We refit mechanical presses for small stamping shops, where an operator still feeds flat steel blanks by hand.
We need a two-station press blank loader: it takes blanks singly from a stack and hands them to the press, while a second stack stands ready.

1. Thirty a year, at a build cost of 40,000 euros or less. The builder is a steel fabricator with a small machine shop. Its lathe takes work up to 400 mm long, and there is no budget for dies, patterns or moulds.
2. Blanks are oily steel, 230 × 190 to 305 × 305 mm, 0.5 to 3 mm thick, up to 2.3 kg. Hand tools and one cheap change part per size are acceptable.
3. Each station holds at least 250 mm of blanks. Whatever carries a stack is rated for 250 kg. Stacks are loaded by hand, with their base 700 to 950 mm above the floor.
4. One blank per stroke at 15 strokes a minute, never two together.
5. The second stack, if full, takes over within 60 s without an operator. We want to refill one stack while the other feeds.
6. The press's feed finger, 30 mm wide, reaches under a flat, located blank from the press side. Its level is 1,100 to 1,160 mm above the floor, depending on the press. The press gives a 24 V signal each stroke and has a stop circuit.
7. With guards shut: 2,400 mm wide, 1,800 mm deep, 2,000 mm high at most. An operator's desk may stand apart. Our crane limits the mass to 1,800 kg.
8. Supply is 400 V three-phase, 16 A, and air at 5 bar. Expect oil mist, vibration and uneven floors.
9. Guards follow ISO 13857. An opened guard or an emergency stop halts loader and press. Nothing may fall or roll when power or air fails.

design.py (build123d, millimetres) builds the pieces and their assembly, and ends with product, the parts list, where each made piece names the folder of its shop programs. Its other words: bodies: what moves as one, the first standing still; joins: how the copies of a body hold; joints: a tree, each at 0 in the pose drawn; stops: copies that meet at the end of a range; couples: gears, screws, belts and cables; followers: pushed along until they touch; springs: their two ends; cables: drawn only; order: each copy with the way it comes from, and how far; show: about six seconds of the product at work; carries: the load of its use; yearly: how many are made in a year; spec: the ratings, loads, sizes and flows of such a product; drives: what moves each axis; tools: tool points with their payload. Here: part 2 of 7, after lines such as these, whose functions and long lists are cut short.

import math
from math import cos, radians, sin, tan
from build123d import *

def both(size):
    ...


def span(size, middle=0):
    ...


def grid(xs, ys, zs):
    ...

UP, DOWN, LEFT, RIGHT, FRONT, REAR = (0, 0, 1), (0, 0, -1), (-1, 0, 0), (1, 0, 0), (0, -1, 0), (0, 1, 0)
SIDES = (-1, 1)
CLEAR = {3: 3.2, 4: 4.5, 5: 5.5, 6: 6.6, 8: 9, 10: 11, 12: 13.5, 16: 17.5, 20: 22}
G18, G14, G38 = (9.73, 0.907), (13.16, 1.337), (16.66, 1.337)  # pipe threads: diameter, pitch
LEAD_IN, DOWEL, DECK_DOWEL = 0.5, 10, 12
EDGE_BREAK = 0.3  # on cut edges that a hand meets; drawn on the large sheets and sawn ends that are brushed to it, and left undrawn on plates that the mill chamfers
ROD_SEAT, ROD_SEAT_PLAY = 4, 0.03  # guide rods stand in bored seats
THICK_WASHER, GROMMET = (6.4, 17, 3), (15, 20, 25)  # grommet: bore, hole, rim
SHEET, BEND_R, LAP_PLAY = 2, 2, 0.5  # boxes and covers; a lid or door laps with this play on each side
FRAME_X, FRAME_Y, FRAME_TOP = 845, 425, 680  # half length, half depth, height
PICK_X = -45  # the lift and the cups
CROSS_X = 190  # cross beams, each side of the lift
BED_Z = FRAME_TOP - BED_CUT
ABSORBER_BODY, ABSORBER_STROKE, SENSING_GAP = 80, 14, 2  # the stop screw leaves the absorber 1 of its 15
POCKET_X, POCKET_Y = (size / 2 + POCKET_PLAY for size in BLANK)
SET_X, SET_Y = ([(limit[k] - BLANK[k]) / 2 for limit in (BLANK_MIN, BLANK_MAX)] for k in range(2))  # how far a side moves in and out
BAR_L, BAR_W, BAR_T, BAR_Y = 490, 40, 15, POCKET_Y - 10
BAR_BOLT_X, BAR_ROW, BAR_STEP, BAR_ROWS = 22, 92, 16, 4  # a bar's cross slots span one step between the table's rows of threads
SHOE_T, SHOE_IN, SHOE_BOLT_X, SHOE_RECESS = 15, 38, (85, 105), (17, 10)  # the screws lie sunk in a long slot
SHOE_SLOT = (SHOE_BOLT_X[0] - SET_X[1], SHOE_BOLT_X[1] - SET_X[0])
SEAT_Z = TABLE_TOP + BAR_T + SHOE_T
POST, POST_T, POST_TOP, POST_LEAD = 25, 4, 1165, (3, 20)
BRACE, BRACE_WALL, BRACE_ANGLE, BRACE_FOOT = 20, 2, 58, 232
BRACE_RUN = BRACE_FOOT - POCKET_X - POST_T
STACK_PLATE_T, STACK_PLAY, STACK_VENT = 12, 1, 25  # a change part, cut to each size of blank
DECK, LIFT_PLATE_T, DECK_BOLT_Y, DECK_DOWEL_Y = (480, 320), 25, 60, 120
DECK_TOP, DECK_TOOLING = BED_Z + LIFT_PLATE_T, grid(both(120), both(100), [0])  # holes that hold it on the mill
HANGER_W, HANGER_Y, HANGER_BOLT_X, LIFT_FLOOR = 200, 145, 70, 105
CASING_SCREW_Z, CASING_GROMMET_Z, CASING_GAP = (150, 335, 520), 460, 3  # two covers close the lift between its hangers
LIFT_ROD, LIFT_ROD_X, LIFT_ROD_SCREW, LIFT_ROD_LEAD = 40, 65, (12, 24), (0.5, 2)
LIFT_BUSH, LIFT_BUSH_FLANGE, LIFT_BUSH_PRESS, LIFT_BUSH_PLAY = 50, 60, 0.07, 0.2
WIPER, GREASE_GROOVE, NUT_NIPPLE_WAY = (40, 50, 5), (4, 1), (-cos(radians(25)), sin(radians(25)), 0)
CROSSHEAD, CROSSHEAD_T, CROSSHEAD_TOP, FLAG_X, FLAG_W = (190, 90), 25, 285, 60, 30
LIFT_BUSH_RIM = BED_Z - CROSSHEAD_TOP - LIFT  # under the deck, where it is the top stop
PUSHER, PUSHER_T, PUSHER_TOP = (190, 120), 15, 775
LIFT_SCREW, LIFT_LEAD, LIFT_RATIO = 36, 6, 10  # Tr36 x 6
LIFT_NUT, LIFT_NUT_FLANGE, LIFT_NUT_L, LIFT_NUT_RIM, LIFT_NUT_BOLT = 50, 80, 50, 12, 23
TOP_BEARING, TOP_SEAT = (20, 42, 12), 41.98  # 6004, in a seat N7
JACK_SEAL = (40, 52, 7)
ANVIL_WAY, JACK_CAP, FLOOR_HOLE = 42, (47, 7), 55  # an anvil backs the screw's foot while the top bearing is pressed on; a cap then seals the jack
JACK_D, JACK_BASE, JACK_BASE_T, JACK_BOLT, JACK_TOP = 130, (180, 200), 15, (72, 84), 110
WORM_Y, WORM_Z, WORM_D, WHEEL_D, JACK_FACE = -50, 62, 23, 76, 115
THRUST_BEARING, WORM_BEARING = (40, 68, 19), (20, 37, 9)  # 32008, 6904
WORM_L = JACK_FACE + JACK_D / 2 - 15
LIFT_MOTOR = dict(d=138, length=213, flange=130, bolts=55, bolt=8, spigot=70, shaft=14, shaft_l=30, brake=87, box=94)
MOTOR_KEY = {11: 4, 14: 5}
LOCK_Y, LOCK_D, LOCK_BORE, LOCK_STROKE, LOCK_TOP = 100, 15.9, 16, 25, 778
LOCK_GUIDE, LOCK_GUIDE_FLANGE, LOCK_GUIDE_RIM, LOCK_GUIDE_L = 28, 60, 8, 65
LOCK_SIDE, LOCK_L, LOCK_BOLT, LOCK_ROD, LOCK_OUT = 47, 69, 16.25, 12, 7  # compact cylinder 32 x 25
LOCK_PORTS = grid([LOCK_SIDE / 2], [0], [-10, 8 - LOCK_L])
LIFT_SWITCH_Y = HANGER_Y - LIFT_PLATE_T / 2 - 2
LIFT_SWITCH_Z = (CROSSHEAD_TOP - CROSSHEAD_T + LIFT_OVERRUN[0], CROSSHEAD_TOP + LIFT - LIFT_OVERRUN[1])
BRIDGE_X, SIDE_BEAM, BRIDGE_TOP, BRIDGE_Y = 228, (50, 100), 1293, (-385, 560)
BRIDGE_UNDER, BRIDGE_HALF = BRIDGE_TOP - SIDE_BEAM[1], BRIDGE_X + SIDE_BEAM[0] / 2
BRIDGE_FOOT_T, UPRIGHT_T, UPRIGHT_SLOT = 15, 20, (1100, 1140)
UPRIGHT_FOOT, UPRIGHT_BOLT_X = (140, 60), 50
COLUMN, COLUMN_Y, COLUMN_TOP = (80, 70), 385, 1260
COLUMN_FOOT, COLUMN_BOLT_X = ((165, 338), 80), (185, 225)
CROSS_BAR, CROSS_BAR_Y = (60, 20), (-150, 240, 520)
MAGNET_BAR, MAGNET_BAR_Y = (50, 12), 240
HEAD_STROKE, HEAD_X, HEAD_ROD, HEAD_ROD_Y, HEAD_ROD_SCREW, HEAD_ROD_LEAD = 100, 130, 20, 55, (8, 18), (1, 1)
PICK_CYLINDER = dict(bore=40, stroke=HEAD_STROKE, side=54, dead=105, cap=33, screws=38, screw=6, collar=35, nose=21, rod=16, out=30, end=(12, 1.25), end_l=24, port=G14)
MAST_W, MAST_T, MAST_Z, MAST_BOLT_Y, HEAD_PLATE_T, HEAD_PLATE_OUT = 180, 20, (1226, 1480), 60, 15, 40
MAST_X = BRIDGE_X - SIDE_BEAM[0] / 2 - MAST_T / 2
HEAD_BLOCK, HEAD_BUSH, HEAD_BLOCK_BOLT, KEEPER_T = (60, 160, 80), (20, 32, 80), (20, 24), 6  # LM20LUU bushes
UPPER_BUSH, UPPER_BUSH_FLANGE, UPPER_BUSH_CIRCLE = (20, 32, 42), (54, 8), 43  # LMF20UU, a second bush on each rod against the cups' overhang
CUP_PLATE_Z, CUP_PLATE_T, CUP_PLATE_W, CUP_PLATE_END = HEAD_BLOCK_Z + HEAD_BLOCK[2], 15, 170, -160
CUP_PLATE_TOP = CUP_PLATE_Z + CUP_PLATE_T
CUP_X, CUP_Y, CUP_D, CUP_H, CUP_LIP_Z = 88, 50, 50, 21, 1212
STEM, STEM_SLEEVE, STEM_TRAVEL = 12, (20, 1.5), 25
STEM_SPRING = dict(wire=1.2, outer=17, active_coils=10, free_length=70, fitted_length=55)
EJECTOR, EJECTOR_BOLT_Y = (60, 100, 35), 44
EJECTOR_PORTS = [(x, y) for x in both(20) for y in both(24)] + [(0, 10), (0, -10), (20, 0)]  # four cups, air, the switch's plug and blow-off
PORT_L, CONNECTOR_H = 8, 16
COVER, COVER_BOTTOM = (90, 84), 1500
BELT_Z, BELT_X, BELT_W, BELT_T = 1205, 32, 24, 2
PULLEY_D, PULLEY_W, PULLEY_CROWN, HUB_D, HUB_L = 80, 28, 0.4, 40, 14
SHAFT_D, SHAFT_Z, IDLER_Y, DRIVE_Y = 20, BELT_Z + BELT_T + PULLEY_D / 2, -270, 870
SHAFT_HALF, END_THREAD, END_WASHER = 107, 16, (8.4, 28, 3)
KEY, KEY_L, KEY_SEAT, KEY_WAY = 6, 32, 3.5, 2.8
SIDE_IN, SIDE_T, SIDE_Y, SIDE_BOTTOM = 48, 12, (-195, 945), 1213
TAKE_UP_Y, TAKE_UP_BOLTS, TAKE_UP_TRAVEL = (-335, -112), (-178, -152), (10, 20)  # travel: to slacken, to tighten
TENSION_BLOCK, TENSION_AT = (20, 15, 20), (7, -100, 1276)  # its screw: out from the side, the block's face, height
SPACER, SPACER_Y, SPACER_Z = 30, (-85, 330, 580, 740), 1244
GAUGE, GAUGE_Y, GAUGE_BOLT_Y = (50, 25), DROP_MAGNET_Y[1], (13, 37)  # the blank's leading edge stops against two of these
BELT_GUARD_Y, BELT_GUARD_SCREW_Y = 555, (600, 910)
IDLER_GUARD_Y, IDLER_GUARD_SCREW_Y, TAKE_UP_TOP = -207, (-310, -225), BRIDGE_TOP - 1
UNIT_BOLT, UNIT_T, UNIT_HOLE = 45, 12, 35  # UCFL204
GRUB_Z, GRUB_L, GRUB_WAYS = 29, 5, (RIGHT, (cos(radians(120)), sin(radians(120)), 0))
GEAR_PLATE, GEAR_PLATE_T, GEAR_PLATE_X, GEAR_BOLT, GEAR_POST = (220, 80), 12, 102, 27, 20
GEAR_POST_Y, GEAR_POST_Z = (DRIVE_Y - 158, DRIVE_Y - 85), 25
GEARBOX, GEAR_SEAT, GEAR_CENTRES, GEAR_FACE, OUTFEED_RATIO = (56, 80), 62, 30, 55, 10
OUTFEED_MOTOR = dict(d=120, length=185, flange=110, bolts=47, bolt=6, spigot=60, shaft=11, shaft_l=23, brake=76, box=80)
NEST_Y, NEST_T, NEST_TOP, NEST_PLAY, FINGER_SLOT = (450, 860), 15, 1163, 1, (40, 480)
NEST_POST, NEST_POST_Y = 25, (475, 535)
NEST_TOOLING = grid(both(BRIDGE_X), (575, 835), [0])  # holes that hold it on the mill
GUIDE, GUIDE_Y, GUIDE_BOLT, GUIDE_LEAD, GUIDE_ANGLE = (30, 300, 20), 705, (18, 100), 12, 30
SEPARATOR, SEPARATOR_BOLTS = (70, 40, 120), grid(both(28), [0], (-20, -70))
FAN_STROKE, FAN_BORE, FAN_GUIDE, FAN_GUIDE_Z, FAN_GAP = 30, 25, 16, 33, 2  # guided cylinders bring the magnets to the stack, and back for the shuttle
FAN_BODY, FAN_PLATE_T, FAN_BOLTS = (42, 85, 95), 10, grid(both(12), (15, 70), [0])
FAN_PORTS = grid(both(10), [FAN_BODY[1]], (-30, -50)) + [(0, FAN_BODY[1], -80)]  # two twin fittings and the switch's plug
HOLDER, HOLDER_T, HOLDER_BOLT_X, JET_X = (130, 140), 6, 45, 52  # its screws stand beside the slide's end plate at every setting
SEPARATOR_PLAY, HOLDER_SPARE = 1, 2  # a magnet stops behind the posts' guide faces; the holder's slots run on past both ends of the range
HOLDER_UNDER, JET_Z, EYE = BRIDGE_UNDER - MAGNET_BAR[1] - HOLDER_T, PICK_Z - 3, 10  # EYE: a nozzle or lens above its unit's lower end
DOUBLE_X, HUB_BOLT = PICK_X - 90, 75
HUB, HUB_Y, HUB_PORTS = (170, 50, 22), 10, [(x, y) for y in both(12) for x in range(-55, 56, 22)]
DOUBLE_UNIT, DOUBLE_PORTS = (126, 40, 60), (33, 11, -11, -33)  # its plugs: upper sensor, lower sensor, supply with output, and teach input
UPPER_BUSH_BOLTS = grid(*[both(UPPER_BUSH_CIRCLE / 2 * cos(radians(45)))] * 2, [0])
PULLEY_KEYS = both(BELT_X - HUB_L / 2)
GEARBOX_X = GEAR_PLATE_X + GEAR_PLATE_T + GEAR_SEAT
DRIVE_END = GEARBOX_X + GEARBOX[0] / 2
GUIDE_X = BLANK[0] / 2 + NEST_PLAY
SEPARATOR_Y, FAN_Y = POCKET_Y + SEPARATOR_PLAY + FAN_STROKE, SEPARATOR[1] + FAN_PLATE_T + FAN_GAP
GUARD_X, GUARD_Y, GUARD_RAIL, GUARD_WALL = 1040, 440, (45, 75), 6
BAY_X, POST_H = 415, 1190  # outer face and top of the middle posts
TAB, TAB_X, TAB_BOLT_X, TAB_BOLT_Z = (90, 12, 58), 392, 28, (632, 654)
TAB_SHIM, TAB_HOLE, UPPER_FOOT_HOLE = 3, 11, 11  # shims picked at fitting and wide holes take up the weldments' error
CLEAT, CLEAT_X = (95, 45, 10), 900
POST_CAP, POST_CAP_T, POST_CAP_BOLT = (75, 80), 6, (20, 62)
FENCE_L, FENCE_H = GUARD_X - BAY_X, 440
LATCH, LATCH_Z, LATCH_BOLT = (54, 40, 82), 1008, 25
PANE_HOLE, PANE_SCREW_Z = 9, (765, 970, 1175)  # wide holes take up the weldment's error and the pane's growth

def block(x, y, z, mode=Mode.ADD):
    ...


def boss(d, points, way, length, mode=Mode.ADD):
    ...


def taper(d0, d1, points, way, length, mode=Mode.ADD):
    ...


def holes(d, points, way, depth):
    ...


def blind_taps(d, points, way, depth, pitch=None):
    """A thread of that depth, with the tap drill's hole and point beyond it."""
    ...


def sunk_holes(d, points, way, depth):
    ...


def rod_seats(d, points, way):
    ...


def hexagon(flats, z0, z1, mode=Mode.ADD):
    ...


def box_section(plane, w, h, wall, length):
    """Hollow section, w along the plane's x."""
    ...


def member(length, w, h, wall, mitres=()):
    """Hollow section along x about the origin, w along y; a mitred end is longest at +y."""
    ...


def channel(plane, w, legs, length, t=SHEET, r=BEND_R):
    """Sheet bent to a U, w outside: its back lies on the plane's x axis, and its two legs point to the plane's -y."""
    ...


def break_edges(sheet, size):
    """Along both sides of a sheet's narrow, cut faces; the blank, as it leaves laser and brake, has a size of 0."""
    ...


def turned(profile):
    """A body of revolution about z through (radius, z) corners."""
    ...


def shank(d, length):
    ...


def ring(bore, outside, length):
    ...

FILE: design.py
def barrel_sensor(d, length):
    """A threaded barrel: it looks along +z from the origin, and has its plug at the other end."""
    with BuildPart() as sensor:
        boss(d, [ORIGIN], DOWN, length - 10)
        boss(10, [(0, 0, 10 - length)], DOWN, 10)
    return sensor.part


# Magazines

def make_magazine_bar():
    with BuildPart() as bar:
        with BuildSketch():
            Rectangle(BAR_L, BAR_W)
            with Locations(*[(x, 0) for x in both(BAR_BOLT_X)]):
                SlotCenterToCenter(BAR_STEP, CLEAR[10], rotation=90, mode=Mode.SUBTRACT)
        extrude(amount=BAR_T)
        holes(8, grid([s * x for s in SIDES for x in SHOE_BOLT_X], [0], [0]), UP, BAR_T)
    return bar.part


def make_post_shoe():
    with BuildPart() as shoe:
        block((SHOE_IN, BAR_L / 2), span(BAR_W), (-SHOE_T, 0))
        for width, depth in (SHOE_RECESS, (CLEAR[8], SHOE_T)):
            with BuildSketch():
                with Locations((sum(SHOE_SLOT) / 2, 0)):
                    SlotCenterToCenter(SHOE_SLOT[1] - SHOE_SLOT[0], width)
            extrude(amount=-depth, mode=Mode.SUBTRACT)
    return shoe.part


def make_magazine_post():
    high, (back, lead) = POST_TOP - SEAT_Z, POST_LEAD
    with BuildPart() as post:
        with BuildSketch():
            Rectangle(POST, POST, align=Align.MIN)
            with Locations((POST_T, POST_T)):
                Rectangle(POST, POST, align=Align.MIN, mode=Mode.SUBTRACT)
        extrude(amount=high)
        for z, corner in ((high - lead, POST_T), (high, POST_T - back)):
            with BuildSketch(Plane.XY.offset(z)):
                with Locations((corner, corner)):
                    Rectangle(POST + back, POST + back, align=Align.MIN)
        loft(mode=Mode.SUBTRACT)
    return post.part


def make_post_brace():
    slope = radians(BRACE_ANGLE)
    length = BRACE_RUN / cos(slope)
    with BuildPart() as brace:
        member(length + 4 * BRACE, BRACE, BRACE, BRACE_WALL)
        split(bisect_by=Plane(origin=(-length / 2, 0, 0), z_dir=(sin(slope), cos(slope), 0)), keep=Keep.TOP)
        split(bisect_by=Plane(origin=(length / 2, 0, 0), z_dir=(-cos(slope), sin(slope), 0)), keep=Keep.TOP)
    return brace.part


def make_stack_plate():
    """Its holes lie under the cups, so that they can't take it; the vacuum switch then reports the magazine empty."""
    with BuildPart() as plate:
        with BuildSketch():
            RectangleRounded(2 * (POCKET_X - STACK_PLAY), 2 * (POCKET_Y - STACK_PLAY), 4)
        extrude(amount=STACK_PLATE_T)
        holes(STACK_VENT, grid(both(CUP_X), both(CUP_Y), [0]), UP, STACK_PLATE_T)
    return plate.part


# Stack lift

def make_lift_deck():
    _, outside, width = TOP_BEARING
    with BuildPart() as deck:
        with BuildSketch():
            RectangleRounded(*DECK, 10)
        extrude(amount=LIFT_PLATE_T)
        holes(LIFT_BUSH, grid(both(LIFT_ROD_X), [0], [0]), UP, LIFT_PLATE_T)
        holes(outside - 4, [ORIGIN], UP, LIFT_PLATE_T)
        holes(TOP_SEAT, [(0, 0, LIFT_PLATE_T)], DOWN, width)
        taper(TOP_SEAT + 2 * LEAD_IN, TOP_SEAT, [(0, 0, LIFT_PLATE_T)], DOWN, LEAD_IN, Mode.SUBTRACT)
        for z, way in ((0, UP), (LIFT_PLATE_T, DOWN)):
            taper(LIFT_BUSH + 2 * LEAD_IN, LIFT_BUSH, grid(both(LIFT_ROD_X), [0], [z]), way, LEAD_IN, Mode.SUBTRACT)
        holes(CLEAR[10], grid(both(CROSS_X), both(DECK_BOLT_Y), [0]), UP, LIFT_PLATE_T)
        holes(CLEAR[12], grid(both(HANGER_BOLT_X), both(HANGER_Y), [0]), UP, LIFT_PLATE_T)
        holes(CLEAR[16], [(0, LOCK_Y, 0)], UP, LIFT_PLATE_T)
        holes(DECK_DOWEL, [(s * CROSS_X, s * DECK_DOWEL_Y, 0) for s in SIDES], UP, LIFT_PLATE_T)
        holes(CLEAR[6], DECK_TOOLING, UP, LIFT_PLATE_T)
        holes(CLEAR[6], grid(both(LOCK_BOLT), span(2 * LOCK_BOLT, LOCK_Y), [0]), UP, LIFT_PLATE_T)
    return deck.part


def make_lift_hanger():
    high = BED_Z - LIFT_FLOOR
    with BuildPart() as hanger:
        block(span(HANGER_W), span(LIFT_PLATE_T), (0, high))
        holes(12, grid([FLAG_X], [-LIFT_PLATE_T / 2], [z - LIFT_FLOOR for z in LIFT_SWITCH_Z]), REAR, LIFT_PLATE_T)
        blind_taps(12, grid(both(HANGER_BOLT_X), [0], [0]), UP, 24)
        blind_taps(12, grid(both(HANGER_BOLT_X), [0], [high]), DOWN, 24)
        for s in SIDES:
            blind_taps(6, grid([s * HANGER_W / 2], [0], [z - LIFT_FLOOR for z in CASING_SCREW_Z]), (-s, 0, 0), 12)
    return hanger.part


def lift_cover(notched):
    """It lies on the hangers' edges, at its height above the floor."""
    with BuildPart() as cover:
        with BuildSketch(Plane.YZ.offset(-SHEET / 2)):
            with Locations((0, LIFT_FLOOR - LIFT_PLATE_T)):
                RectangleRounded(2 * HANGER_Y + LIFT_PLATE_T, BED_Z - CASING_GAP - LIFT_FLOOR + LIFT_PLATE_T, 3, align=(Align.CENTER, Align.MIN))
            if notched:
                with Locations((WORM_Y, LIFT_FLOOR + WORM_Z + LIFT_MOTOR["flange"] / 2 + CASING_GAP)):
                    RectangleRounded(LIFT_MOTOR["flange"] + 2 * CASING_GAP, 2 * LIFT_MOTOR["flange"], 3, align=(Align.CENTER, Align.MAX), mode=Mode.SUBTRACT)
        extrude(amount=SHEET)
        holes(CLEAR[6], grid([-SHEET / 2], both(HANGER_Y), CASING_SCREW_Z), RIGHT, SHEET)
        holes(GROMMET[1], [(-SHEET / 2, LOCK_Y, CASING_GROMMET_Z)], RIGHT, SHEET)
    return cover.part


def make_lift_cover():
    return lift_cover(False)


def make_motor_side_cover():
    return lift_cover(True)


def make_lift_floor():
    with BuildPart() as floor:
        with BuildSketch():
            RectangleRounded(HANGER_W, DECK[1], 5)
        extrude(amount=-LIFT_PLATE_T)
        holes(CLEAR[12], grid(both(HANGER_BOLT_X), both(HANGER_Y), [0]), DOWN, LIFT_PLATE_T)
        holes(12, grid(both(JACK_BOLT[0]), both(JACK_BOLT[1]), [0]), DOWN, LIFT_PLATE_T)
        holes(FLOOR_HOLE, [ORIGIN], DOWN, LIFT_PLATE_T)
    return floor.part


def make_lift_bush():
    """The collar points to +z, its grease nipple to +x."""
    below, bore = LIFT_PLATE_T - WIPER[2], (LIFT_ROD + LIFT_BUSH_PLAY) / 2
    seat = (LIFT_BUSH + LIFT_BUSH_PRESS) / 2
    with BuildPart() as bush:
        turned([(bore + LEAD_IN, -below), (seat - 1, -below), (seat, 1 - below), (seat, 0), (LIFT_BUSH_FLANGE / 2, 0), (LIFT_BUSH_FLANGE / 2, LIFT_BUSH_RIM),
                (bore + LEAD_IN, LIFT_BUSH_RIM), (bore, LIFT_BUSH_RIM - LEAD_IN), (bore, LEAD_IN - below)])
        holes(2 * (bore + GREASE_GROOVE[1]), [(0, 0, (LIFT_BUSH_RIM - GREASE_GROOVE[0]) / 2)], UP, GREASE_GROOVE[0])
        holes(6, [(0, 0, LIFT_BUSH_RIM / 2)], RIGHT, LIFT_BUSH_FLANGE / 2)
    return bush.part


def guide_rod(d, between, lead, screw, depth):
    """It stands between two plates, and goes on into the seat of each; lead: how deep and how long its ends taper."""
    r, foot, top = d / 2, -ROD_SEAT, between + ROD_SEAT
    with BuildPart() as rod:
        turned([(0, foot), (r - lead[0], foot), (r, foot + lead[1]), (r, top - lead[1]), (r - lead[0], top), (0, top)])
        blind_taps(screw, [(0, 0, foot)], UP, depth)
        blind_taps(screw, [(0, 0, top)], DOWN, depth)
    return rod.part


def make_lift_rod():
    return guide_rod(LIFT_ROD, PUSHER_TOP - PUSHER_T - CROSSHEAD_TOP, LIFT_ROD_LEAD, *LIFT_ROD_SCREW)


def make_crosshead():
    with BuildPart() as head:
        with BuildSketch():
            RectangleRounded(*CROSSHEAD, 10)
            with Locations((FLAG_X, 0)):
                Rectangle(FLAG_W, LIFT_SWITCH_Y - SENSING_GAP, align=(Align.CENTER, Align.MAX))  # flag for the end switches
            Circle(LIFT_NUT / 2 + 0.25, mode=Mode.SUBTRACT)
        extrude(amount=-CROSSHEAD_T)
        holes(CLEAR[12], grid(both(LIFT_ROD_X), [0], [0]), DOWN, CROSSHEAD_T)
        rod_seats(LIFT_ROD, grid(both(LIFT_ROD_X), [0], [0]), DOWN)
        holes(CLEAR[6], grid(both(LIFT_NUT_BOLT), both(LIFT_NUT_BOLT), [0]), DOWN, CROSSHEAD_T)
    return head.part


def make_pusher():
    with BuildPart() as pusher:
        with BuildSketch():
            RectangleRounded(*PUSHER, 10)
        extrude(amount=-PUSHER_T)
        sunk_holes(12, grid(both(LIFT_ROD_X), [0], [0]), DOWN, PUSHER_T)
        rod_seats(LIFT_ROD, grid(both(LIFT_ROD_X), [0], [-PUSHER_T]), UP)
    return pusher.part


def make_jack_housing():
    """Stands on z = 0; the motor's flange faces +x."""
    neck, m = CROSSHEAD_TOP - CROSSHEAD_T - LIFT_NUT_RIM - LIFT_FLOOR, LIFT_MOTOR
    with BuildPart() as housing:
        with BuildSketch():
            RectangleRounded(*JACK_BASE, 12)
        extrude(amount=JACK_BASE_T)
        boss(JACK_D, [ORIGIN], UP, JACK_TOP)
        boss(LIFT_NUT_FLANGE - 6, [ORIGIN], UP, neck)
        boss(48, [(-JACK_D / 2, WORM_Y, WORM_Z)], RIGHT, JACK_FACE + JACK_D / 2)
        block((JACK_FACE - 14, JACK_FACE), span(m["flange"], WORM_Y), span(m["flange"], WORM_Z))
        holes(THRUST_BEARING[1], [(0, 0, WORM_Z - 15 - THRUST_BEARING[2])], UP, 30 + 2 * THRUST_BEARING[2])
        holes(WHEEL_D + 24, [(0, 0, WORM_Z - 14)], UP, 28)
        holes(THRUST_BEARING[0] + 0.2, [(0, 0, WORM_Z)], UP, neck)
        holes(JACK_SEAL[1], [(0, 0, JACK_TOP + 10)], UP, JACK_SEAL[2])
        holes(ANVIL_WAY, [ORIGIN], UP, WORM_Z)
        holes(JACK_CAP[0], [ORIGIN], UP, JACK_CAP[1])
        taper(JACK_CAP[0] + 2 * LEAD_IN, JACK_CAP[0], [ORIGIN], UP, LEAD_IN, Mode.SUBTRACT)
        holes(WORM_D + 0.2, [(10 - JACK_D / 2, WORM_Y, WORM_Z)], RIGHT, 200)
        holes(m["spigot"], [(JACK_FACE, WORM_Y, WORM_Z)], LEFT, 4)
        holes(WORM_BEARING[1], grid([JACK_FACE - 4, JACK_FACE - 4 - WORM_L + WORM_BEARING[2]], [WORM_Y], [WORM_Z]), LEFT, WORM_BEARING[2])
        holes(m["bolt"], grid([JACK_FACE], span(2 * m["bolts"], WORM_Y), span(2 * m["bolts"], WORM_Z)), LEFT, 14)
        holes(CLEAR[12], grid(both(JACK_BOLT[0]), both(JACK_BOLT[1]), [0]), UP, JACK_BASE_T)
    return housing.part


def make_jack_screw():
    """The worm wheel and its screw, at the housing's origin."""
    shoulder = DECK_TOP - TOP_BEARING[2] - LIFT_FLOOR
    with BuildPart() as screw:
        boss(THRUST_BEARING[0] - 0.1, [(0, 0, WORM_Z - 14.5 - THRUST_BEARING[2])], UP, JACK_TOP - 5)
        boss(WHEEL_D, [(0, 0, WORM_Z - 12)], UP, 24)
        boss(THRUST_BEARING[0] + 8, [(0, 0, WORM_Z - 15)], UP, 30)
        boss(LIFT_SCREW, [(0, 0, WORM_Z)], UP, shoulder - 10 - WORM_Z)
        boss(TOP_BEARING[0] + 5, [(0, 0, shoulder)], DOWN, 10)
        boss(TOP_BEARING[0], [(0, 0, shoulder)], UP, TOP_BEARING[2])
        chamfer(screw.edges().group_by(Axis.Z)[-1], LEAD_IN)
    return screw.part


def make_jack_cap():
    """Its closed face lies on z = 0."""
    d, high = JACK_CAP
    with BuildPart() as cap:
        boss(d, [ORIGIN], UP, high)
        chamfer(cap.edges().group_by(Axis.Z)[-1], LEAD_IN)
        holes(ANVIL_WAY, [(0, 0, high)], DOWN, high - 2)
    return cap.part


def worm(d, length, shaft, depth):
    """Its keyed socket for the motor opens at z = 0; each end is a journal."""
    with BuildPart() as part:
        boss(d - 3, [ORIGIN], UP, length)
        boss(d, [(0, 0, WORM_BEARING[2])], UP, length - 2 * WORM_BEARING[2])
        holes(shaft, [ORIGIN], UP, depth)
        block(span(MOTOR_KEY[shaft]), (0, shaft / 2 + 1.6), (0, depth), Mode.SUBTRACT)
    return part.part


def make_lift_nut():
    with BuildPart() as nut:
        boss(LIFT_NUT_FLANGE, [ORIGIN], DOWN, LIFT_NUT_RIM)
        boss(LIFT_NUT, [ORIGIN], UP, LIFT_NUT_L - LIFT_NUT_RIM)
        holes(LIFT_SCREW + 0.2, [(0, 0, -LIFT_NUT_RIM)], UP, LIFT_NUT_L)
        holes(6, grid(both(LIFT_NUT_BOLT), both(LIFT_NUT_BOLT), [0]), DOWN, LIFT_NUT_RIM)
        holes(6, [(0, 0, -LIFT_NUT_RIM / 2)], NUT_NIPPLE_WAY, LIFT_NUT_FLANGE / 2)
    return nut.part


def motor_housing(d, length, flange, bolts, bolt, spigot, shaft, shaft_l, brake, box):
    """The flange's face lies on z = 0, the shaft points to +z and the terminal box to +y."""
    stack = length - 60
    with BuildPart() as housing:
        with BuildSketch():
            RectangleRounded(flange, flange, 6)
        extrude(amount=-10)
        boss(spigot - 0.05, [ORIGIN], UP, 3)
        boss(d - 20, [ORIGIN], DOWN, stack)
        with BuildSketch(Plane.XY.offset(-30)):
            with PolarLocations(d / 2 - 6, 20, 9):
                Rectangle(12, 3)
        extrude(amount=30 - stack)
        boss(d, [(0, 0, -stack)], DOWN, length + 45 - stack)  # cowl over brake and fan
        block(span(box), (d / 2 - 20, d / 2 + 43), (-35, -35 - box))
        boss(20, [(0, d / 2 + 24, -35 - box)], DOWN, 16)  # gland
        holes(d - 32, [(0, 0, -25)], DOWN, stack - 40)
        holes(d - 3, [(0, 0, -stack - 1)], DOWN, length + 42 - stack)
        holes(shaft + 3.1, [(0, 0, 3)], DOWN, length)
        with Locations((0, 0, -length - 44)):
            with PolarLocations(d / 3, 12):
                Box(d / 5, 7, 4, mode=Mode.SUBTRACT)  # air inlets
        holes(CLEAR[bolt], grid(both(bolts), both(bolts), [0]), DOWN, 10)
    return housing.part


def motor_stator(d, length, **others):
    with BuildPart() as stator:
        boss(d - 32, [(0, 0, -35)], DOWN, length - 120)
        holes(d / 2, [ORIGIN], DOWN, length)
    return stator.part


def motor_rotor(d, length, shaft, shaft_l, **others):
    with BuildPart() as rotor:
        boss(shaft, [ORIGIN], UP, shaft_l)
        block(span(MOTOR_KEY[shaft]), (0, shaft / 2 + 1.5), (6, shaft_l - 2))  # key
        boss(shaft + 3, [ORIGIN], DOWN, length + 20)
        boss(d / 2 - 0.8, [(0, 0, -35)], DOWN, length - 120)
        with Locations((0, 0, -length - 5)):
            with PolarLocations(d / 5, 6):
                Box(0.4 * d, 2, 26)  # fan
    return rotor.part


def motor_brake(length, shaft, brake, **others):
    with BuildPart() as part:
        boss(brake, [(0, 0, 59 - length)], DOWN, 36)
        holes(shaft + 3.2, [ORIGIN], DOWN, length)
    return part.part


def make_lock_cylinder():
    """Its front face lies on z = 0; the ports face +x."""
    with BuildPart() as body:
        with BuildSketch():
            RectangleRounded(LOCK_SIDE, LOCK_SIDE, 4)
        extrude(amount=-LOCK_L)
        holes(32, [(0, 0, -16)], DOWN, LOCK_L - 32)
        holes(LOCK_ROD + 0.2, [ORIGIN], DOWN, 16)
        holes(6, grid(both(LOCK_BOLT), both(LOCK_BOLT), [0]), DOWN, 14)
        holes(G18[0], LOCK_PORTS, LEFT, 7.5)
    return body.part


def make_lock_cylinder_rod():
    with BuildPart() as rod:
        boss(31.8, [(0, 0, 16 - LOCK_L)], UP, LOCK_L - 32 - LOCK_STROKE)
        boss(LOCK_ROD, [(0, 0, LOCK_OUT)], DOWN, LOCK_L - 16 + LOCK_OUT)
        holes(8, [(0, 0, LOCK_OUT)], DOWN, 14)
    return rod.part


def make_lock_pin():
    length, r = LOCK_TOP - BED_Z - LOCK_OUT, LOCK_D / 2
    with BuildPart() as pin:
        turned([(0, -12), (3, -12), (4, -11), (4, -3), (3, -3), (3, 0), (r, 0), (r, length - 8), (r - 2, length), (0, length)])
    return pin.part


def make_lock_guide():
    bore = LOCK_BORE / 2
    with BuildPart() as guide:
        turned([(bore, 0), (LOCK_GUIDE_FLANGE / 2, 0), (LOCK_GUIDE_FLANGE / 2, LOCK_GUIDE_RIM), (LOCK_GUIDE / 2, LOCK_GUIDE_RIM), (LOCK_GUIDE / 2, LOCK_GUIDE_L - 1),
                (LOCK_GUIDE / 2 - 1, LOCK_GUIDE_L), (bore, LOCK_GUIDE_L)])
        holes(CLEAR[6], grid(both(LOCK_BOLT), both(LOCK_BOLT), [0]), UP, LOCK_GUIDE_RIM)
    return guide.part


# Bridge

def make_upright():
    bottom = FRAME_TOP + BRIDGE_FOOT_T
    with BuildPart() as upright:
        with BuildSketch(Plane.XZ.offset(-UPRIGHT_T / 2)):
            Rectangle(SIDE_BEAM[0], BRIDGE_TOP - bottom, align=(Align.CENTER, Align.MIN))
            with Locations((0, sum(UPRIGHT_SLOT) / 2 - bottom)):
                SlotCenterToCenter(UPRIGHT_SLOT[1] - UPRIGHT_SLOT[0], 15, rotation=90, mode=Mode.SUBTRACT)
        extrude(amount=UPRIGHT_T)
        holes(6, grid([0], [-UPRIGHT_T / 2], [z - bottom for z in PANE_SCREW_Z]), REAR, UPRIGHT_T)
    return upright.part


def make_upright_foot():
    with BuildPart() as foot:
        block(span(UPRIGHT_FOOT[0]), span(UPRIGHT_FOOT[1]), (0, BRIDGE_FOOT_T))
        holes(CLEAR[12], grid(both(UPRIGHT_BOLT_X), [0], [0]), UP, BRIDGE_FOOT_T)
    return foot.part


def make_column():
    with BuildPart() as column:
        block(span(COLUMN[0]), span(COLUMN[1]), (0, COLUMN_TOP - FRAME_TOP - BRIDGE_FOOT_T))
    return column.part


def make_column_foot():
    """Its origin lies in the middle of the machine."""
    with BuildPart() as foot:
        block(COLUMN_FOOT[0], span(COLUMN_FOOT[1]), (0, BRIDGE_FOOT_T))
        holes(CLEAR[12], grid(COLUMN_BOLT_X, [0], [0]), UP, BRIDGE_FOOT_T)
    return foot.part


def make_side_beam():
    with BuildPart() as beam:
        block(span(BRIDGE_Y[1] - BRIDGE_Y[0]), span(SIDE_BEAM[0]), span(SIDE_BEAM[1]))
        blind_taps(5, grid(span(2 * HUB_BOLT, HUB_Y - sum(BRIDGE_Y) / 2), [0], [SIDE_BEAM[1] / 2]), DOWN, 10)
        blind_taps(12, grid([y - sum(BRIDGE_Y) / 2 for y in NEST_POST_Y], [0], [-SIDE_BEAM[1] / 2]), UP, 24)
    return beam.part


def make_cross_bar():
    width, t = CROSS_BAR
    with BuildPart() as bar:
        block(both(BRIDGE_HALF - 10), span(width), (0, t))
        holes(CLEAR[8], grid(span(2 * SIDE_IN + SIDE_T, PICK_X), both(15), [0]), UP, t)
        holes(18, [(DOUBLE_X, 0, 0)], UP, t)
    return bar.part


def make_magnet_bar():
    width, t = MAGNET_BAR
    with BuildPart() as bar:
        block(both(BRIDGE_HALF - 10), span(width), (-t, 0))
        holes(8, grid(span(2 * HOLDER_BOLT_X, PICK_X), [0], [0]), DOWN, t)
        holes(18, [(DOUBLE_X, 0, 0)], DOWN, t)
    return bar.part


def make_mast():
    high = MAST_Z[1] - MAST_Z[0]
    with BuildPart() as mast:
        block(span(MAST_T), span(MAST_W), (0, high))
        blind_taps(8, grid([0], both(MAST_BOLT_Y), [0]), UP, 18)
        blind_taps(8, grid([0], both(MAST_BOLT_Y), [high]), DOWN, 18)
    return mast.part


# Pick head

def head_plate_blank():
    """About the cylinder's axis."""
    block((-HEAD_PLATE_OUT, MAST_X + MAST_T / 2 - 1 - HEAD_X), span(MAST_W), (0, HEAD_PLATE_T))
    holes(CLEAR[8], grid([MAST_X - HEAD_X], both(MAST_BOLT_Y), [0]) + grid([0], both(HEAD_ROD_Y), [0]), UP, HEAD_PLATE_T)


def make_head_foot_plate():
    with BuildPart() as plate:
        head_plate_blank()
        rod_seats(HEAD_ROD, grid([0], both(HEAD_ROD_Y), [HEAD_PLATE_T]), DOWN)
    return plate.part


def make_head_top_plate():
    c = PICK_CYLINDER
    with BuildPart() as plate:
        head_plate_blank()
        rod_seats(HEAD_ROD, grid([0], both(HEAD_ROD_Y), [0]), UP)
        holes(c["collar"] + 0.5, [ORIGIN], UP, HEAD_PLATE_T)
        holes(CLEAR[6], grid(both(c["screws"] / 2), both(c["screws"] / 2), [0]), UP, HEAD_PLATE_T)
    return plate.part


def make_head_rod():
    return guide_rod(HEAD_ROD, MAST_Z[1] - MAST_Z[0], HEAD_ROD_LEAD, *HEAD_ROD_SCREW)


def make_head_block():
    width, length, high = HEAD_BLOCK
    with BuildPart() as carriage:
        block(span(width), span(length), (0, high))
        holes(HEAD_BUSH[1], grid([0], both(HEAD_ROD_Y), [0]), UP, high)
        taper(HEAD_BUSH[1] + 2 * LEAD_IN, HEAD_BUSH[1], grid([0], both(HEAD_ROD_Y), [high]), DOWN, LEAD_IN, Mode.SUBTRACT)
        for z, way in ((0, UP), (high, DOWN)):
            blind_taps(6, grid(both(HEAD_BLOCK_BOLT[0]), both(HEAD_BLOCK_BOLT[1]), [z]), way, 18)
    return carriage.part


def make_bush_keeper():
    with BuildPart() as keeper:
        block(span(HEAD_BLOCK[0]), span(HEAD_BLOCK[1]), (-KEEPER_T, 0))
        holes(HEAD_ROD + 5, grid([0], both(HEAD_ROD_Y), [0]), DOWN, KEEPER_T)
        sunk_holes(6, grid(both(HEAD_BLOCK_BOLT[0]), both(HEAD_BLOCK_BOLT[1]), [-KEEPER_T]), UP, KEEPER_T)
    return keeper.part


def make_upper_head_bush():
    bore, outside, length = UPPER_BUSH
    with BuildPart() as bush:
        boss(outside, [ORIGIN], UP, length)
        boss(UPPER_BUSH_FLANGE[0], [ORIGIN], UP, UPPER_BUSH_FLANGE[1])
        holes(bore + 0.04, [ORIGIN], UP, length)
        holes(CLEAR[5], UPPER_BUSH_BOLTS, UP, UPPER_BUSH_FLANGE[1])
    return bush.part

def make_cup_plate():
    """About the cylinder's axis."""
    cups = PICK_X - HEAD_X
    with BuildPart() as plate:
        block((CUP_PLATE_END - HEAD_X, HEAD_BLOCK[0] / 2), span(CUP_PLATE_W), (0, CUP_PLATE_T))
        fillet(plate.edges().filter_by(Axis.Z).group_by(Axis.X)[0], 20)
        holes(HEAD_ROD + 5, grid([0], both(HEAD_ROD_Y), [0]), UP, CUP_PLATE_T)
        holes(CLEAR[6], grid(both(HEAD_BLOCK_BOLT[0]), both(HEAD_BLOCK_BOLT[1]), [0]), UP, CUP_PLATE_T)
        holes(PICK_CYLINDER["end"][0], [ORIGIN], UP, CUP_PLATE_T)
        holes(STEM_SLEEVE[0], grid(span(2 * CUP_X, cups), both(CUP_Y), [0]), UP, CUP_PLATE_T)
        holes(5, grid([cups], both(EJECTOR_BOLT_Y), [0]) + [(u, y + v, 0) for y in both(HEAD_ROD_Y) for u, v, _ in UPPER_BUSH_BOLTS], UP, CUP_PLATE_T)
    return plate.part


def make_stem_sleeve():
    """Its hexagon seats on z = 0."""
    with BuildPart() as sleeve:
        hexagon(24, 0, 8)
        boss(STEM_SLEEVE[0], [ORIGIN], DOWN, 2 * CUP_PLATE_T)
        holes(STEM + 0.1, [(0, 0, 8)], DOWN, 50)
    return sleeve.part


def make_cup_stem():
    """At its sleeve's origin, fully out."""
    foot, seat = CUP_LIP_Z + CUP_H - CUP_PLATE_TOP, -2 * CUP_PLATE_T - STEM_SPRING["fitted_length"]
    with BuildPart() as stem:
        boss(STEM, [(0, 0, foot)], UP, 8 - foot)
        hexagon(16, foot, foot + 14)
        boss(18, [(0, 0, seat)], DOWN, 4)
        hexagon(16, 8, 22)
        holes(5, [(0, 0, 22)], DOWN, 22 - foot)
        holes(G18[0], [(0, 0, foot), (0, 0, 14)], UP, 8)
    return stem.part


def make_stem_spring():
    return ring(STEM_SPRING["outer"] - 2 * STEM_SPRING["wire"], STEM_SPRING["outer"], STEM_SPRING["fitted_length"])


def make_cup_fitting():
    with BuildPart() as fitting:
        boss(G18[0], [ORIGIN], UP, 7.5)
        hexagon(14, -5, 0)
        boss(8, [(0, 0, -5)], DOWN, 9)
        boss(12, [(0, 0, -14)], DOWN, 2.5)
        holes(4, [(0, 0, 7.5)], DOWN, CUP_H + 1)
    return fitting.part


def make_suction_cup():
    with BuildPart() as cup:
        turned([(4, -5), (8, -5), (8, -12), (CUP_D / 2, 1 - CUP_H), (CUP_D / 2, -CUP_H), (CUP_D / 2 - 2, -CUP_H), (8, -16.5), (6, -16.5), (6, -14), (4, -14)])
    return cup.part


def make_stem_connector():
    with BuildPart() as connector:
        shank(G18[0], 7)
        hexagon(13, 0, 8)
        boss(11, [ORIGIN], UP, CONNECTOR_H)
        holes(4, [(0, 0, CONNECTOR_H)], DOWN, CONNECTOR_H + 7)
    return connector.part


def make_ejector():
    width, length, high = EJECTOR
    with BuildPart() as ejector:
        block(span(width), span(length), (0, 8))
        block(span(width), span(length - 32), (0, high))
        boss(14, [(0, -length / 2 + 16, high - 12)], FRONT, 4)  # silencer
        boss(12, [(x, y, high) for x, y in EJECTOR_PORTS], UP, PORT_L)
        holes(CLEAR[5], grid([0], both(EJECTOR_BOLT_Y), [0]), UP, 8)
    return ejector.part


def make_head_cover():
    """Open to the rear, for the cylinder's fittings."""
    top = MAST_Z[1] + HEAD_PLATE_T + PICK_CYLINDER["dead"] + HEAD_STROKE
    with BuildPart() as cover:
        channel(Plane(origin=(0, -COVER[1] / 2, 0), x_dir=RIGHT, z_dir=DOWN), COVER[0], (COVER[1] - 12,) * 2, top - COVER_BOTTOM)
    return cover.part


def make_head_cover_lid():
    c = PICK_CYLINDER
    with BuildPart() as lid:
        with BuildSketch():
            RectangleRounded(*COVER, SHEET + BEND_R)
            Circle(c["collar"] / 2 + 1, mode=Mode.SUBTRACT)
        extrude(amount=SHEET)
        holes(CLEAR[6], grid(both(c["screws"] / 2), both(c["screws"] / 2), [0]), UP, SHEET)
    return lid.part


def make_reed_switch():
    with BuildPart() as switch:
        block((-2, 3), span(5.2), span(25))
    return switch.part


# Outfeed

def make_conveyor_side():
    """On the height of the shafts."""
    top = BRIDGE_TOP - SHAFT_Z
    with BuildPart() as side:
        block(span(SIDE_T), SIDE_Y, (SIDE_BOTTOM - SHAFT_Z, top))
        for d, ys, z in ((UNIT_HOLE, [DRIVE_Y], 0), (10, span(2 * UNIT_BOLT, DRIVE_Y), 0), (8, TAKE_UP_BOLTS, 0), (CLEAR[8], GEAR_POST_Y, GEAR_POST_Z), (CLEAR[8], SPACER_Y, SPACER_Z - SHAFT_Z)):
            holes(d, grid([-SIDE_T / 2], ys, [z]), RIGHT, SIDE_T)
        blind_taps(8, grid([0], [y + v for y in CROSS_BAR_Y for v in both(15)], [top]), DOWN, 12)
        blind_taps(5, grid([0], BELT_GUARD_SCREW_Y, [top]), DOWN, 10)
        blind_taps(6, grid([0], [GAUGE_Y + y for y in GAUGE_BOLT_Y], [SIDE_BOTTOM - SHAFT_Z]), UP, 12)
    return side.part


def pulley_guard(half, start, end, screws, top, edge_break=0):
    """It lies on two plates from start to their end, where its flap hangs before the pulleys."""
    rear = end + BEND_R + SHEET
    with BuildPart() as guard:
        with BuildSketch(Plane.YZ.offset(-half)):
            with Locations((rear, SHEET)):
                RectangleRounded(1000, 1000, BEND_R + SHEET, align=Align.MAX)
                Rectangle(rear - start, top + SHEET - SIDE_BOTTOM, align=Align.MAX, mode=Mode.INTERSECT)
            with Locations((rear - SHEET, 0)):
                RectangleRounded(1000, 1000, BEND_R, align=Align.MAX, mode=Mode.SUBTRACT)
        extrude(amount=2 * half)
        break_edges(guard, edge_break)
        holes(CLEAR[5], grid(both(half - SIDE_T / 2), screws, [0]), UP, SHEET)
    return guard.part


def make_belt_guard(edge_break=EDGE_BREAK):
    return pulley_guard(SIDE_IN + SIDE_T, BELT_GUARD_Y, SIDE_Y[1], BELT_GUARD_SCREW_Y, BRIDGE_TOP, edge_break)


def make_idler_guard():
    """It is fitted turned end for end."""
    return pulley_guard(SIDE_IN + 2 * SIDE_T, -IDLER_GUARD_Y, -TAKE_UP_Y[0], [-y for y in IDLER_GUARD_SCREW_Y], TAKE_UP_TOP)


def make_take_up_plate():
    first, last = TAKE_UP_BOLTS[0] - TAKE_UP_TRAVEL[0], TAKE_UP_BOLTS[1] + TAKE_UP_TRAVEL[1]
    with BuildPart() as plate:
        with BuildSketch(Plane.YZ.offset(-SIDE_T / 2)):
            with Locations((TAKE_UP_Y[0] - IDLER_Y, SIDE_BOTTOM - SHAFT_Z)):
                RectangleRounded(TAKE_UP_Y[1] - TAKE_UP_Y[0], TAKE_UP_TOP - SIDE_BOTTOM, 5, align=Align.MIN)
            Circle(UNIT_HOLE / 2, mode=Mode.SUBTRACT)
            with Locations(((first + last) / 2 - IDLER_Y, 0)):
                SlotCenterToCenter(last - first, CLEAR[8], mode=Mode.SUBTRACT)
        extrude(amount=SIDE_T)
        holes(10, grid([-SIDE_T / 2], both(UNIT_BOLT), [0]), RIGHT, SIDE_T)
        blind_taps(5, grid([0], [y - IDLER_Y for y in IDLER_GUARD_SCREW_Y], [TAKE_UP_TOP - SHAFT_Z]), DOWN, 10)
    return plate.part


def make_tension_block():
    """It stands out along x from the conveyor's side."""
    with BuildPart() as lug:
        block((0, TENSION_BLOCK[0]), span(TENSION_BLOCK[1]), span(TENSION_BLOCK[2]))
        holes(6, [(TENSION_AT[0], -TENSION_BLOCK[1] / 2, 0)], REAR, TENSION_BLOCK[1])
    return lug.part


def make_conveyor_spacer():
    with BuildPart() as spacer:
        block(both(SIDE_IN), span(SPACER), span(SPACER))
        for s in SIDES:
            blind_taps(8, [(s * SIDE_IN, 0, 0)], (-s, 0, 0), 16)
        holes(CLEAR[5], grid(both(BELT_X), both(10), [-SPACER / 2]), UP, SPACER)
        holes(12, [(0, 0, -SPACER / 2)], UP, SPACER)  # the last one takes the exit switch
    return spacer.part


def magnet_rail(ends, taps, plugs=()):
    with BuildPart() as rail:
        block(span(BELT_W + 2), ends, (BELT_Z + BELT_T + 0.5 - SPACER_Z + SPACER / 2, 0))
        holes(5, taps, DOWN, 12)
        for y in plugs:
            boss(12, [(0, y, 0)], UP, PORT_L)
    return rail.part


def make_gauge():
    with BuildPart() as gauge:
        block(span(SIDE_T), (0, GAUGE[0]), (-GAUGE[1], 0))
        holes(CLEAR[6], grid([0], GAUGE_BOLT_Y, [0]), DOWN, GAUGE[1])
    return gauge.part


def make_nest_plate():
    """Its top lies on z = 0, about the middle of the machine."""
    slots = [(PICK_X + s * (GUIDE_X + GUIDE_BOLT[0] + sum(SET_X) / 2), y) for s in SIDES for y in span(2 * GUIDE_BOLT[1], GUIDE_Y)]
    with BuildPart() as plate:
        with BuildSketch():
            with Locations((0, NEST_Y[0])):
                RectangleRounded(2 * BRIDGE_HALF, NEST_Y[1] - NEST_Y[0], 10, align=(Align.CENTER, Align.MIN))
            with Locations((PICK_X, FINGER_SLOT[1])):
                RectangleRounded(FINGER_SLOT[0], NEST_Y[1] - NEST_Y[0], 10, align=(Align.CENTER, Align.MIN), mode=Mode.SUBTRACT)
            with Locations(*slots):
                SlotCenterToCenter(SET_X[1] - SET_X[0], CLEAR[10], mode=Mode.SUBTRACT)
        extrude(amount=-NEST_T)
        holes(CLEAR[12], grid(both(BRIDGE_X), NEST_POST_Y, [0]), DOWN, NEST_T)
        holes(CLEAR[6], NEST_TOOLING, DOWN, NEST_T)
    return plate.part


def make_nest_post():
    return ring(CLEAR[12], NEST_POST, BRIDGE_UNDER - NEST_TOP)


def make_nest_guide():
    """The blank lies toward -x, and falls past the bevel."""
    width, length, high = GUIDE
    with BuildPart() as guide:
        with BuildSketch(Plane.XZ):
            Polygon((0, 0), (width, 0), (width, high), (GUIDE_LEAD * tan(radians(GUIDE_ANGLE)), high), (0, high - GUIDE_LEAD), align=None)
        extrude(amount=length / 2, both=True)
        holes(10, grid([GUIDE_BOLT[0]], both(GUIDE_BOLT[1]), [0]), UP, high)
    return guide.part


def make_pulley():
    """The hub points to +z."""
    r, w, bore = PULLEY_D / 2, PULLEY_W / 2, SHAFT_D / 2
    with BuildPart() as pulley:
        turned([(bore, -w), (r - PULLEY_CROWN, -w), (r, -w / 2), (r, w / 2), (r - PULLEY_CROWN, w), (HUB_D / 2, w), (HUB_D / 2, w + HUB_L - 1), (HUB_D / 2 - 1, w + HUB_L),
                (bore + LEAD_IN, w + HUB_L), (bore, w + HUB_L - LEAD_IN)])
        block((0, bore + KEY_WAY), span(KEY), (-w, w + HUB_L), Mode.SUBTRACT)
        holes(6, [(HUB_D / 2, 0, w + HUB_L / 2)], LEFT, HUB_D / 2 - bore)
    return pulley.part


def keyed_shaft(z0, z1, keys, tapped=0):
    r = SHAFT_D / 2 - 0.01
    with BuildPart() as shaft:
        turned([(0, z0), (r - 1, z0), (r, z0 + 1), (r, z1 - 1), (r - 1, z1), (0, z1)])
        with BuildSketch(Plane.YZ.offset(SHAFT_D / 2 - KEY_SEAT)):
            with Locations(*[(0, z) for z in keys]):
                SlotOverall(KEY_L, KEY, rotation=90)
        extrude(amount=KEY, mode=Mode.SUBTRACT)
        if tapped:
            blind_taps(8, [(0, 0, z0)], UP, tapped)
    return shaft.part


def make_idler_shaft():
    return keyed_shaft(-SHAFT_HALF, SHAFT_HALF, PULLEY_KEYS)


def make_drive_shaft():
    return keyed_shaft(-DRIVE_END, SHAFT_HALF - SIDE_T, [*PULLEY_KEYS, -GEARBOX_X], END_THREAD)


def make_key():
    with BuildPart() as key:
        with BuildSketch():
            SlotOverall(KEY_L, KEY)
        extrude(amount=KEY)
    return key.part


def make_belt():
    with BuildPart() as belt:
        with BuildSketch(Plane.YZ.offset(-BELT_W / 2)):
            SlotCenterToCenter(DRIVE_Y - IDLER_Y, PULLEY_D + 2 * BELT_T)
            SlotCenterToCenter(DRIVE_Y - IDLER_Y, PULLEY_D, mode=Mode.SUBTRACT)
        extrude(amount=BELT_W)
    return belt.part


def make_bearing_housing():
    with BuildPart() as housing:
        with BuildSketch():
            with BuildLine() as rims:
                CenterArc((0, 0), 30, 0, 360)
                for x in both(UNIT_BOLT):
                    CenterArc((x, 0), 11.5, 0, 360)
            make_hull(rims.edges())
        extrude(amount=UNIT_T)
        boss(58, [ORIGIN], UP, 25.5)
        holes(28.4, [ORIGIN], UP, 25.5)
        holes(40, [(0, 0, 9)], UP, 12)
        holes(12, grid(both(UNIT_BOLT), [0], [0]), UP, UNIT_T)
    return housing.part


def make_bearing_insert():
    with BuildPart() as insert:
        boss(28.2, [(0, 0, 2.3)], UP, 31)
        boss(39.9, [(0, 0, 9.05)], UP, 11.9)  # room of the balls
        holes(SHAFT_D, [ORIGIN], UP, 34)
        for way in GRUB_WAYS:
            holes(6, [(0, 0, GRUB_Z)], way, 15)
    return insert.part


def make_gear_post():
    return ring(CLEAR[8], GEAR_POST, GEAR_PLATE_X - SIDE_IN - SIDE_T)


def make_gear_plate():
    """About the drive shaft."""
    with BuildPart() as plate:
        with BuildSketch(Plane.YZ):
            with Locations((45 - GEAR_PLATE[0] / 2, 6)):
                RectangleRounded(*GEAR_PLATE, 8)
            Circle(UNIT_HOLE / 2, mode=Mode.SUBTRACT)
        extrude(amount=-GEAR_PLATE_T)
        holes(8, grid([0], [y - DRIVE_Y for y in GEAR_POST_Y], [GEAR_POST_Z]), LEFT, GEAR_PLATE_T)
        holes(CLEAR[6], grid([0], both(GEAR_BOLT), both(GEAR_BOLT - 5)), LEFT, GEAR_PLATE_T)
    return plate.part


def make_gearbox():
    """About its hollow shaft, which lies along x; the motor's flange faces -y."""
    width, side = GEARBOX
    m = OUTFEED_MOTOR
    with BuildPart() as case:
        block(span(width), span(side), (-side / 2, side / 2 + 15))
        fillet(case.edges().filter_by(Axis.X), 8)
        boss(40, [(0, 0, GEAR_CENTRES)], FRONT, GEAR_FACE)
        block(span(m["flange"]), (10 - GEAR_FACE, -GEAR_FACE), span(m["flange"], GEAR_CENTRES))
        boss(50, [ORIGIN], RIGHT, GEAR_SEAT)
        block((GEAR_SEAT - 12, GEAR_SEAT), span(side - 8), span(side - 18))
        holes(30.2, [(-width / 2, 0, 0)], RIGHT, width + GEAR_SEAT)
        holes(44, [(-10, 0, 0)], RIGHT, 20)
        holes(18.2, [(0, -GEAR_FACE, GEAR_CENTRES)], REAR, GEAR_FACE + 30)
        holes(m["spigot"], [(0, -GEAR_FACE, GEAR_CENTRES)], REAR, 4)
        holes(6, grid([GEAR_SEAT], both(GEAR_BOLT), both(GEAR_BOLT - 5)), LEFT, 12)
    return case.part


def make_gearbox_wheel():
    """The worm wheel on its hollow shaft, along z."""
    with BuildPart() as wheel:
        Cylinder(15, GEARBOX[0])
        Cylinder(20.5, 18)
        Cylinder(SHAFT_D / 2, GEARBOX[0], mode=Mode.SUBTRACT)
        block((0, SHAFT_D / 2 + KEY_WAY), span(KEY), span(GEARBOX[0]), Mode.SUBTRACT)
    return wheel.part


# Separators and sensors

def make_separator_holder():
    """The stack lies toward -y; the origin is over the face of the magnet, drawn back."""
    bolts = MAGNET_BAR_Y - SEPARATOR_Y
    with BuildPart() as holder:
        with BuildSketch():
            RectangleRounded(*HOLDER, 5, align=(Align.CENTER, Align.MIN))
            with Locations(*[(x, bolts - sum(SET_Y) / 2) for x in both(HOLDER_BOLT_X)]):
                SlotCenterToCenter(SET_Y[1] - SET_Y[0] + 2 * HOLDER_SPARE, CLEAR[8], rotation=90, mode=Mode.SUBTRACT)
        extrude(amount=-HOLDER_T)
        sunk_holes(6, [(x, FAN_Y + y, 0) for x, y, _ in FAN_BOLTS], DOWN, HOLDER_T)
        holes(CLEAR[5], grid(both(JET_X), [15], [0]), DOWN, HOLDER_T)
    return holder.part


def make_separator_slide():
    """Its origin lies at the top of its front face; the rods leave toward -y."""
    width, length, high = FAN_BODY
    with BuildPart() as body:
        block(span(width), (0, length), (-high, 0))
        chamfer(body.edges().filter_by(Axis.Y), 2)
        boss(9, FAN_PORTS, REAR, PORT_L)
        holes(FAN_GUIDE + 0.05, grid([0], [0], span(2 * FAN_GUIDE_Z, -high / 2)), REAR, length - 3)
        holes(12.2, [(0, 0, -high / 2)], REAR, 15)
        holes(FAN_BORE, [(0, 15, -high / 2)], REAR, FAN_STROKE + 10)
        holes(6, FAN_BOLTS, DOWN, 12)
    return body.part


def make_separator_slide_rod():
    """End plate, guide rods and piston, drawn in, at the body's origin."""
    _, length, high = FAN_BODY
    with BuildPart() as rod:
        block(span(SEPARATOR[0]), (-FAN_GAP - FAN_PLATE_T, -FAN_GAP), (FAN_GAP - high, -FAN_GAP))
        boss(FAN_GUIDE, grid([0], [-FAN_GAP], span(2 * FAN_GUIDE_Z, -high / 2)), REAR, length - 3)
        boss(12, [(0, -FAN_GAP, -high / 2)], REAR, FAN_GAP + 15 + FAN_STROKE)
        boss(FAN_BORE - 0.2, [(0, 15 + FAN_STROKE, -high / 2)], REAR, 10)
        holes(CLEAR[6], [(x, -FAN_GAP, z - FAN_GAP) for x, _, z in SEPARATOR_BOLTS], FRONT, FAN_PLATE_T)
    return rod.part


def make_separator_magnet():
    width, deep, high = SEPARATOR
    with BuildPart() as magnet:
        block(span(width), (0, deep), (-high, 0))
        fillet(magnet.edges().filter_by(Axis.Z), 3)
        holes(6, [(x, deep, z) for x, _, z in SEPARATOR_BOLTS], FRONT, 12)
    return magnet.part


def block_unit(width, deep, high, screw):
    """A small sensor or jet that hangs by one screw at the origin and faces -y; its lead or tube leaves toward +y."""
    with BuildPart() as unit:
        block(span(width), span(deep), (-high, 0))
        boss(12, [(0, deep / 2, EYE - high)], REAR, 8)
        holes(8, [(0, -deep / 2, EYE - high)], REAR, 2)
        holes(screw, [ORIGIN], DOWN, 14)
    return unit.part


def make_magazine_switch():
    with BuildPart() as switch:
        block(span(30), span(45), (-28, 0))
        boss(12, [(0, -22.5, -14)], FRONT, 8)  # plug
        holes(16, [(0, 0, -28)], UP, 2)  # lens
        holes(12, [ORIGIN], DOWN, 14)
    return switch.part


def make_sensor_hub():
    length, width, high = HUB
    with BuildPart() as hub:
        block(span(length), span(width), (0, high))
        fillet(hub.edges().filter_by(Axis.Z), 6)
        boss(14, [(x, y, high) for x, y in HUB_PORTS], UP, 14)  # M12 plugs
        boss(16, [(length / 2, 0, high / 2)], RIGHT, 12)
        holes(CLEAR[5], grid(both(HUB_BOLT), [0], [0]), UP, high)
    return hub.part


def make_double_blank_unit():
    length, width, high = DOUBLE_UNIT
    with BuildPart() as unit:
        block(span(HUB[0]), span(width), (0, HUB[2]))
        fillet(unit.edges().filter_by(Axis.Z), 6)
        block(span(length), span(width), (HUB[2], high))
        boss(14, grid(DOUBLE_PORTS, [0], [high]), UP, 14)  # M12 plugs
        holes(CLEAR[5], grid(both(HUB_BOLT), [0], [0]), UP, HUB[2])
    return unit.part


# Guards

def mitred(length, w, h, wall, ends):
    with BuildPart() as part:
        member(length, w, h, wall, ends)
    return part.part


def make_guard_rail():
    return mitred(FENCE_L, *GUARD_RAIL, GUARD_WALL, [1])


def make_guard_end_rail():
    return mitred(2 * GUARD_Y, *GUARD_RAIL, GUARD_WALL, SIDES)


def make_guard_post():
    with BuildPart() as post:
        box_section(Plane.XY, GUARD_RAIL[1], GUARD_RAIL[0], GUARD_WALL, POST_H - FRAME_TOP)
    return post.part


def make_latch_post():
    with BuildPart() as post:
        box_section(Plane.XY, GUARD_RAIL[1], GUARD_RAIL[0], GUARD_WALL, POST_H - FRAME_TOP)
        holes(5, grid([0], [-GUARD_RAIL[0] / 2], span(2 * LATCH_BOLT, LATCH_Z - FRAME_TOP)), REAR, GUARD_WALL)
    return post.part


def tab_plate(t):
    with BuildPart() as tab:
        block(span(TAB[0]), (-t, 0), (-TAB[2], 0))
        holes(TAB_HOLE, grid(both(TAB_BOLT_X), [0], [z - FRAME_TOP for z in TAB_BOLT_Z]), FRONT, t)
    return tab.part


def make_guard_tab():
    return tab_plate(TAB[1])


def make_guard_shim():
    return tab_plate(TAB_SHIM)


def make_guard_cleat():
    with BuildPart() as cleat:
        block(span(CLEAT[0]), span(CLEAT[1]), (-CLEAT[2], 0))
    return cleat.part


def cap_plate(hole):
    """Its origin lies in the middle of the outer edge."""
    with BuildPart() as cap:
        with BuildSketch():
            RectangleRounded(*POST_CAP, 3, align=(Align.CENTER, Align.MIN))
        extrude(amount=POST_CAP_T)
        holes(hole, grid(both(POST_CAP_BOLT[0]), [POST_CAP_BOLT[1]], [0]), UP, POST_CAP_T)
    return cap.part


def make_post_cap():
    return cap_plate(6)


def make_upper_foot():
    return cap_plate(UPPER_FOOT_HOLE)
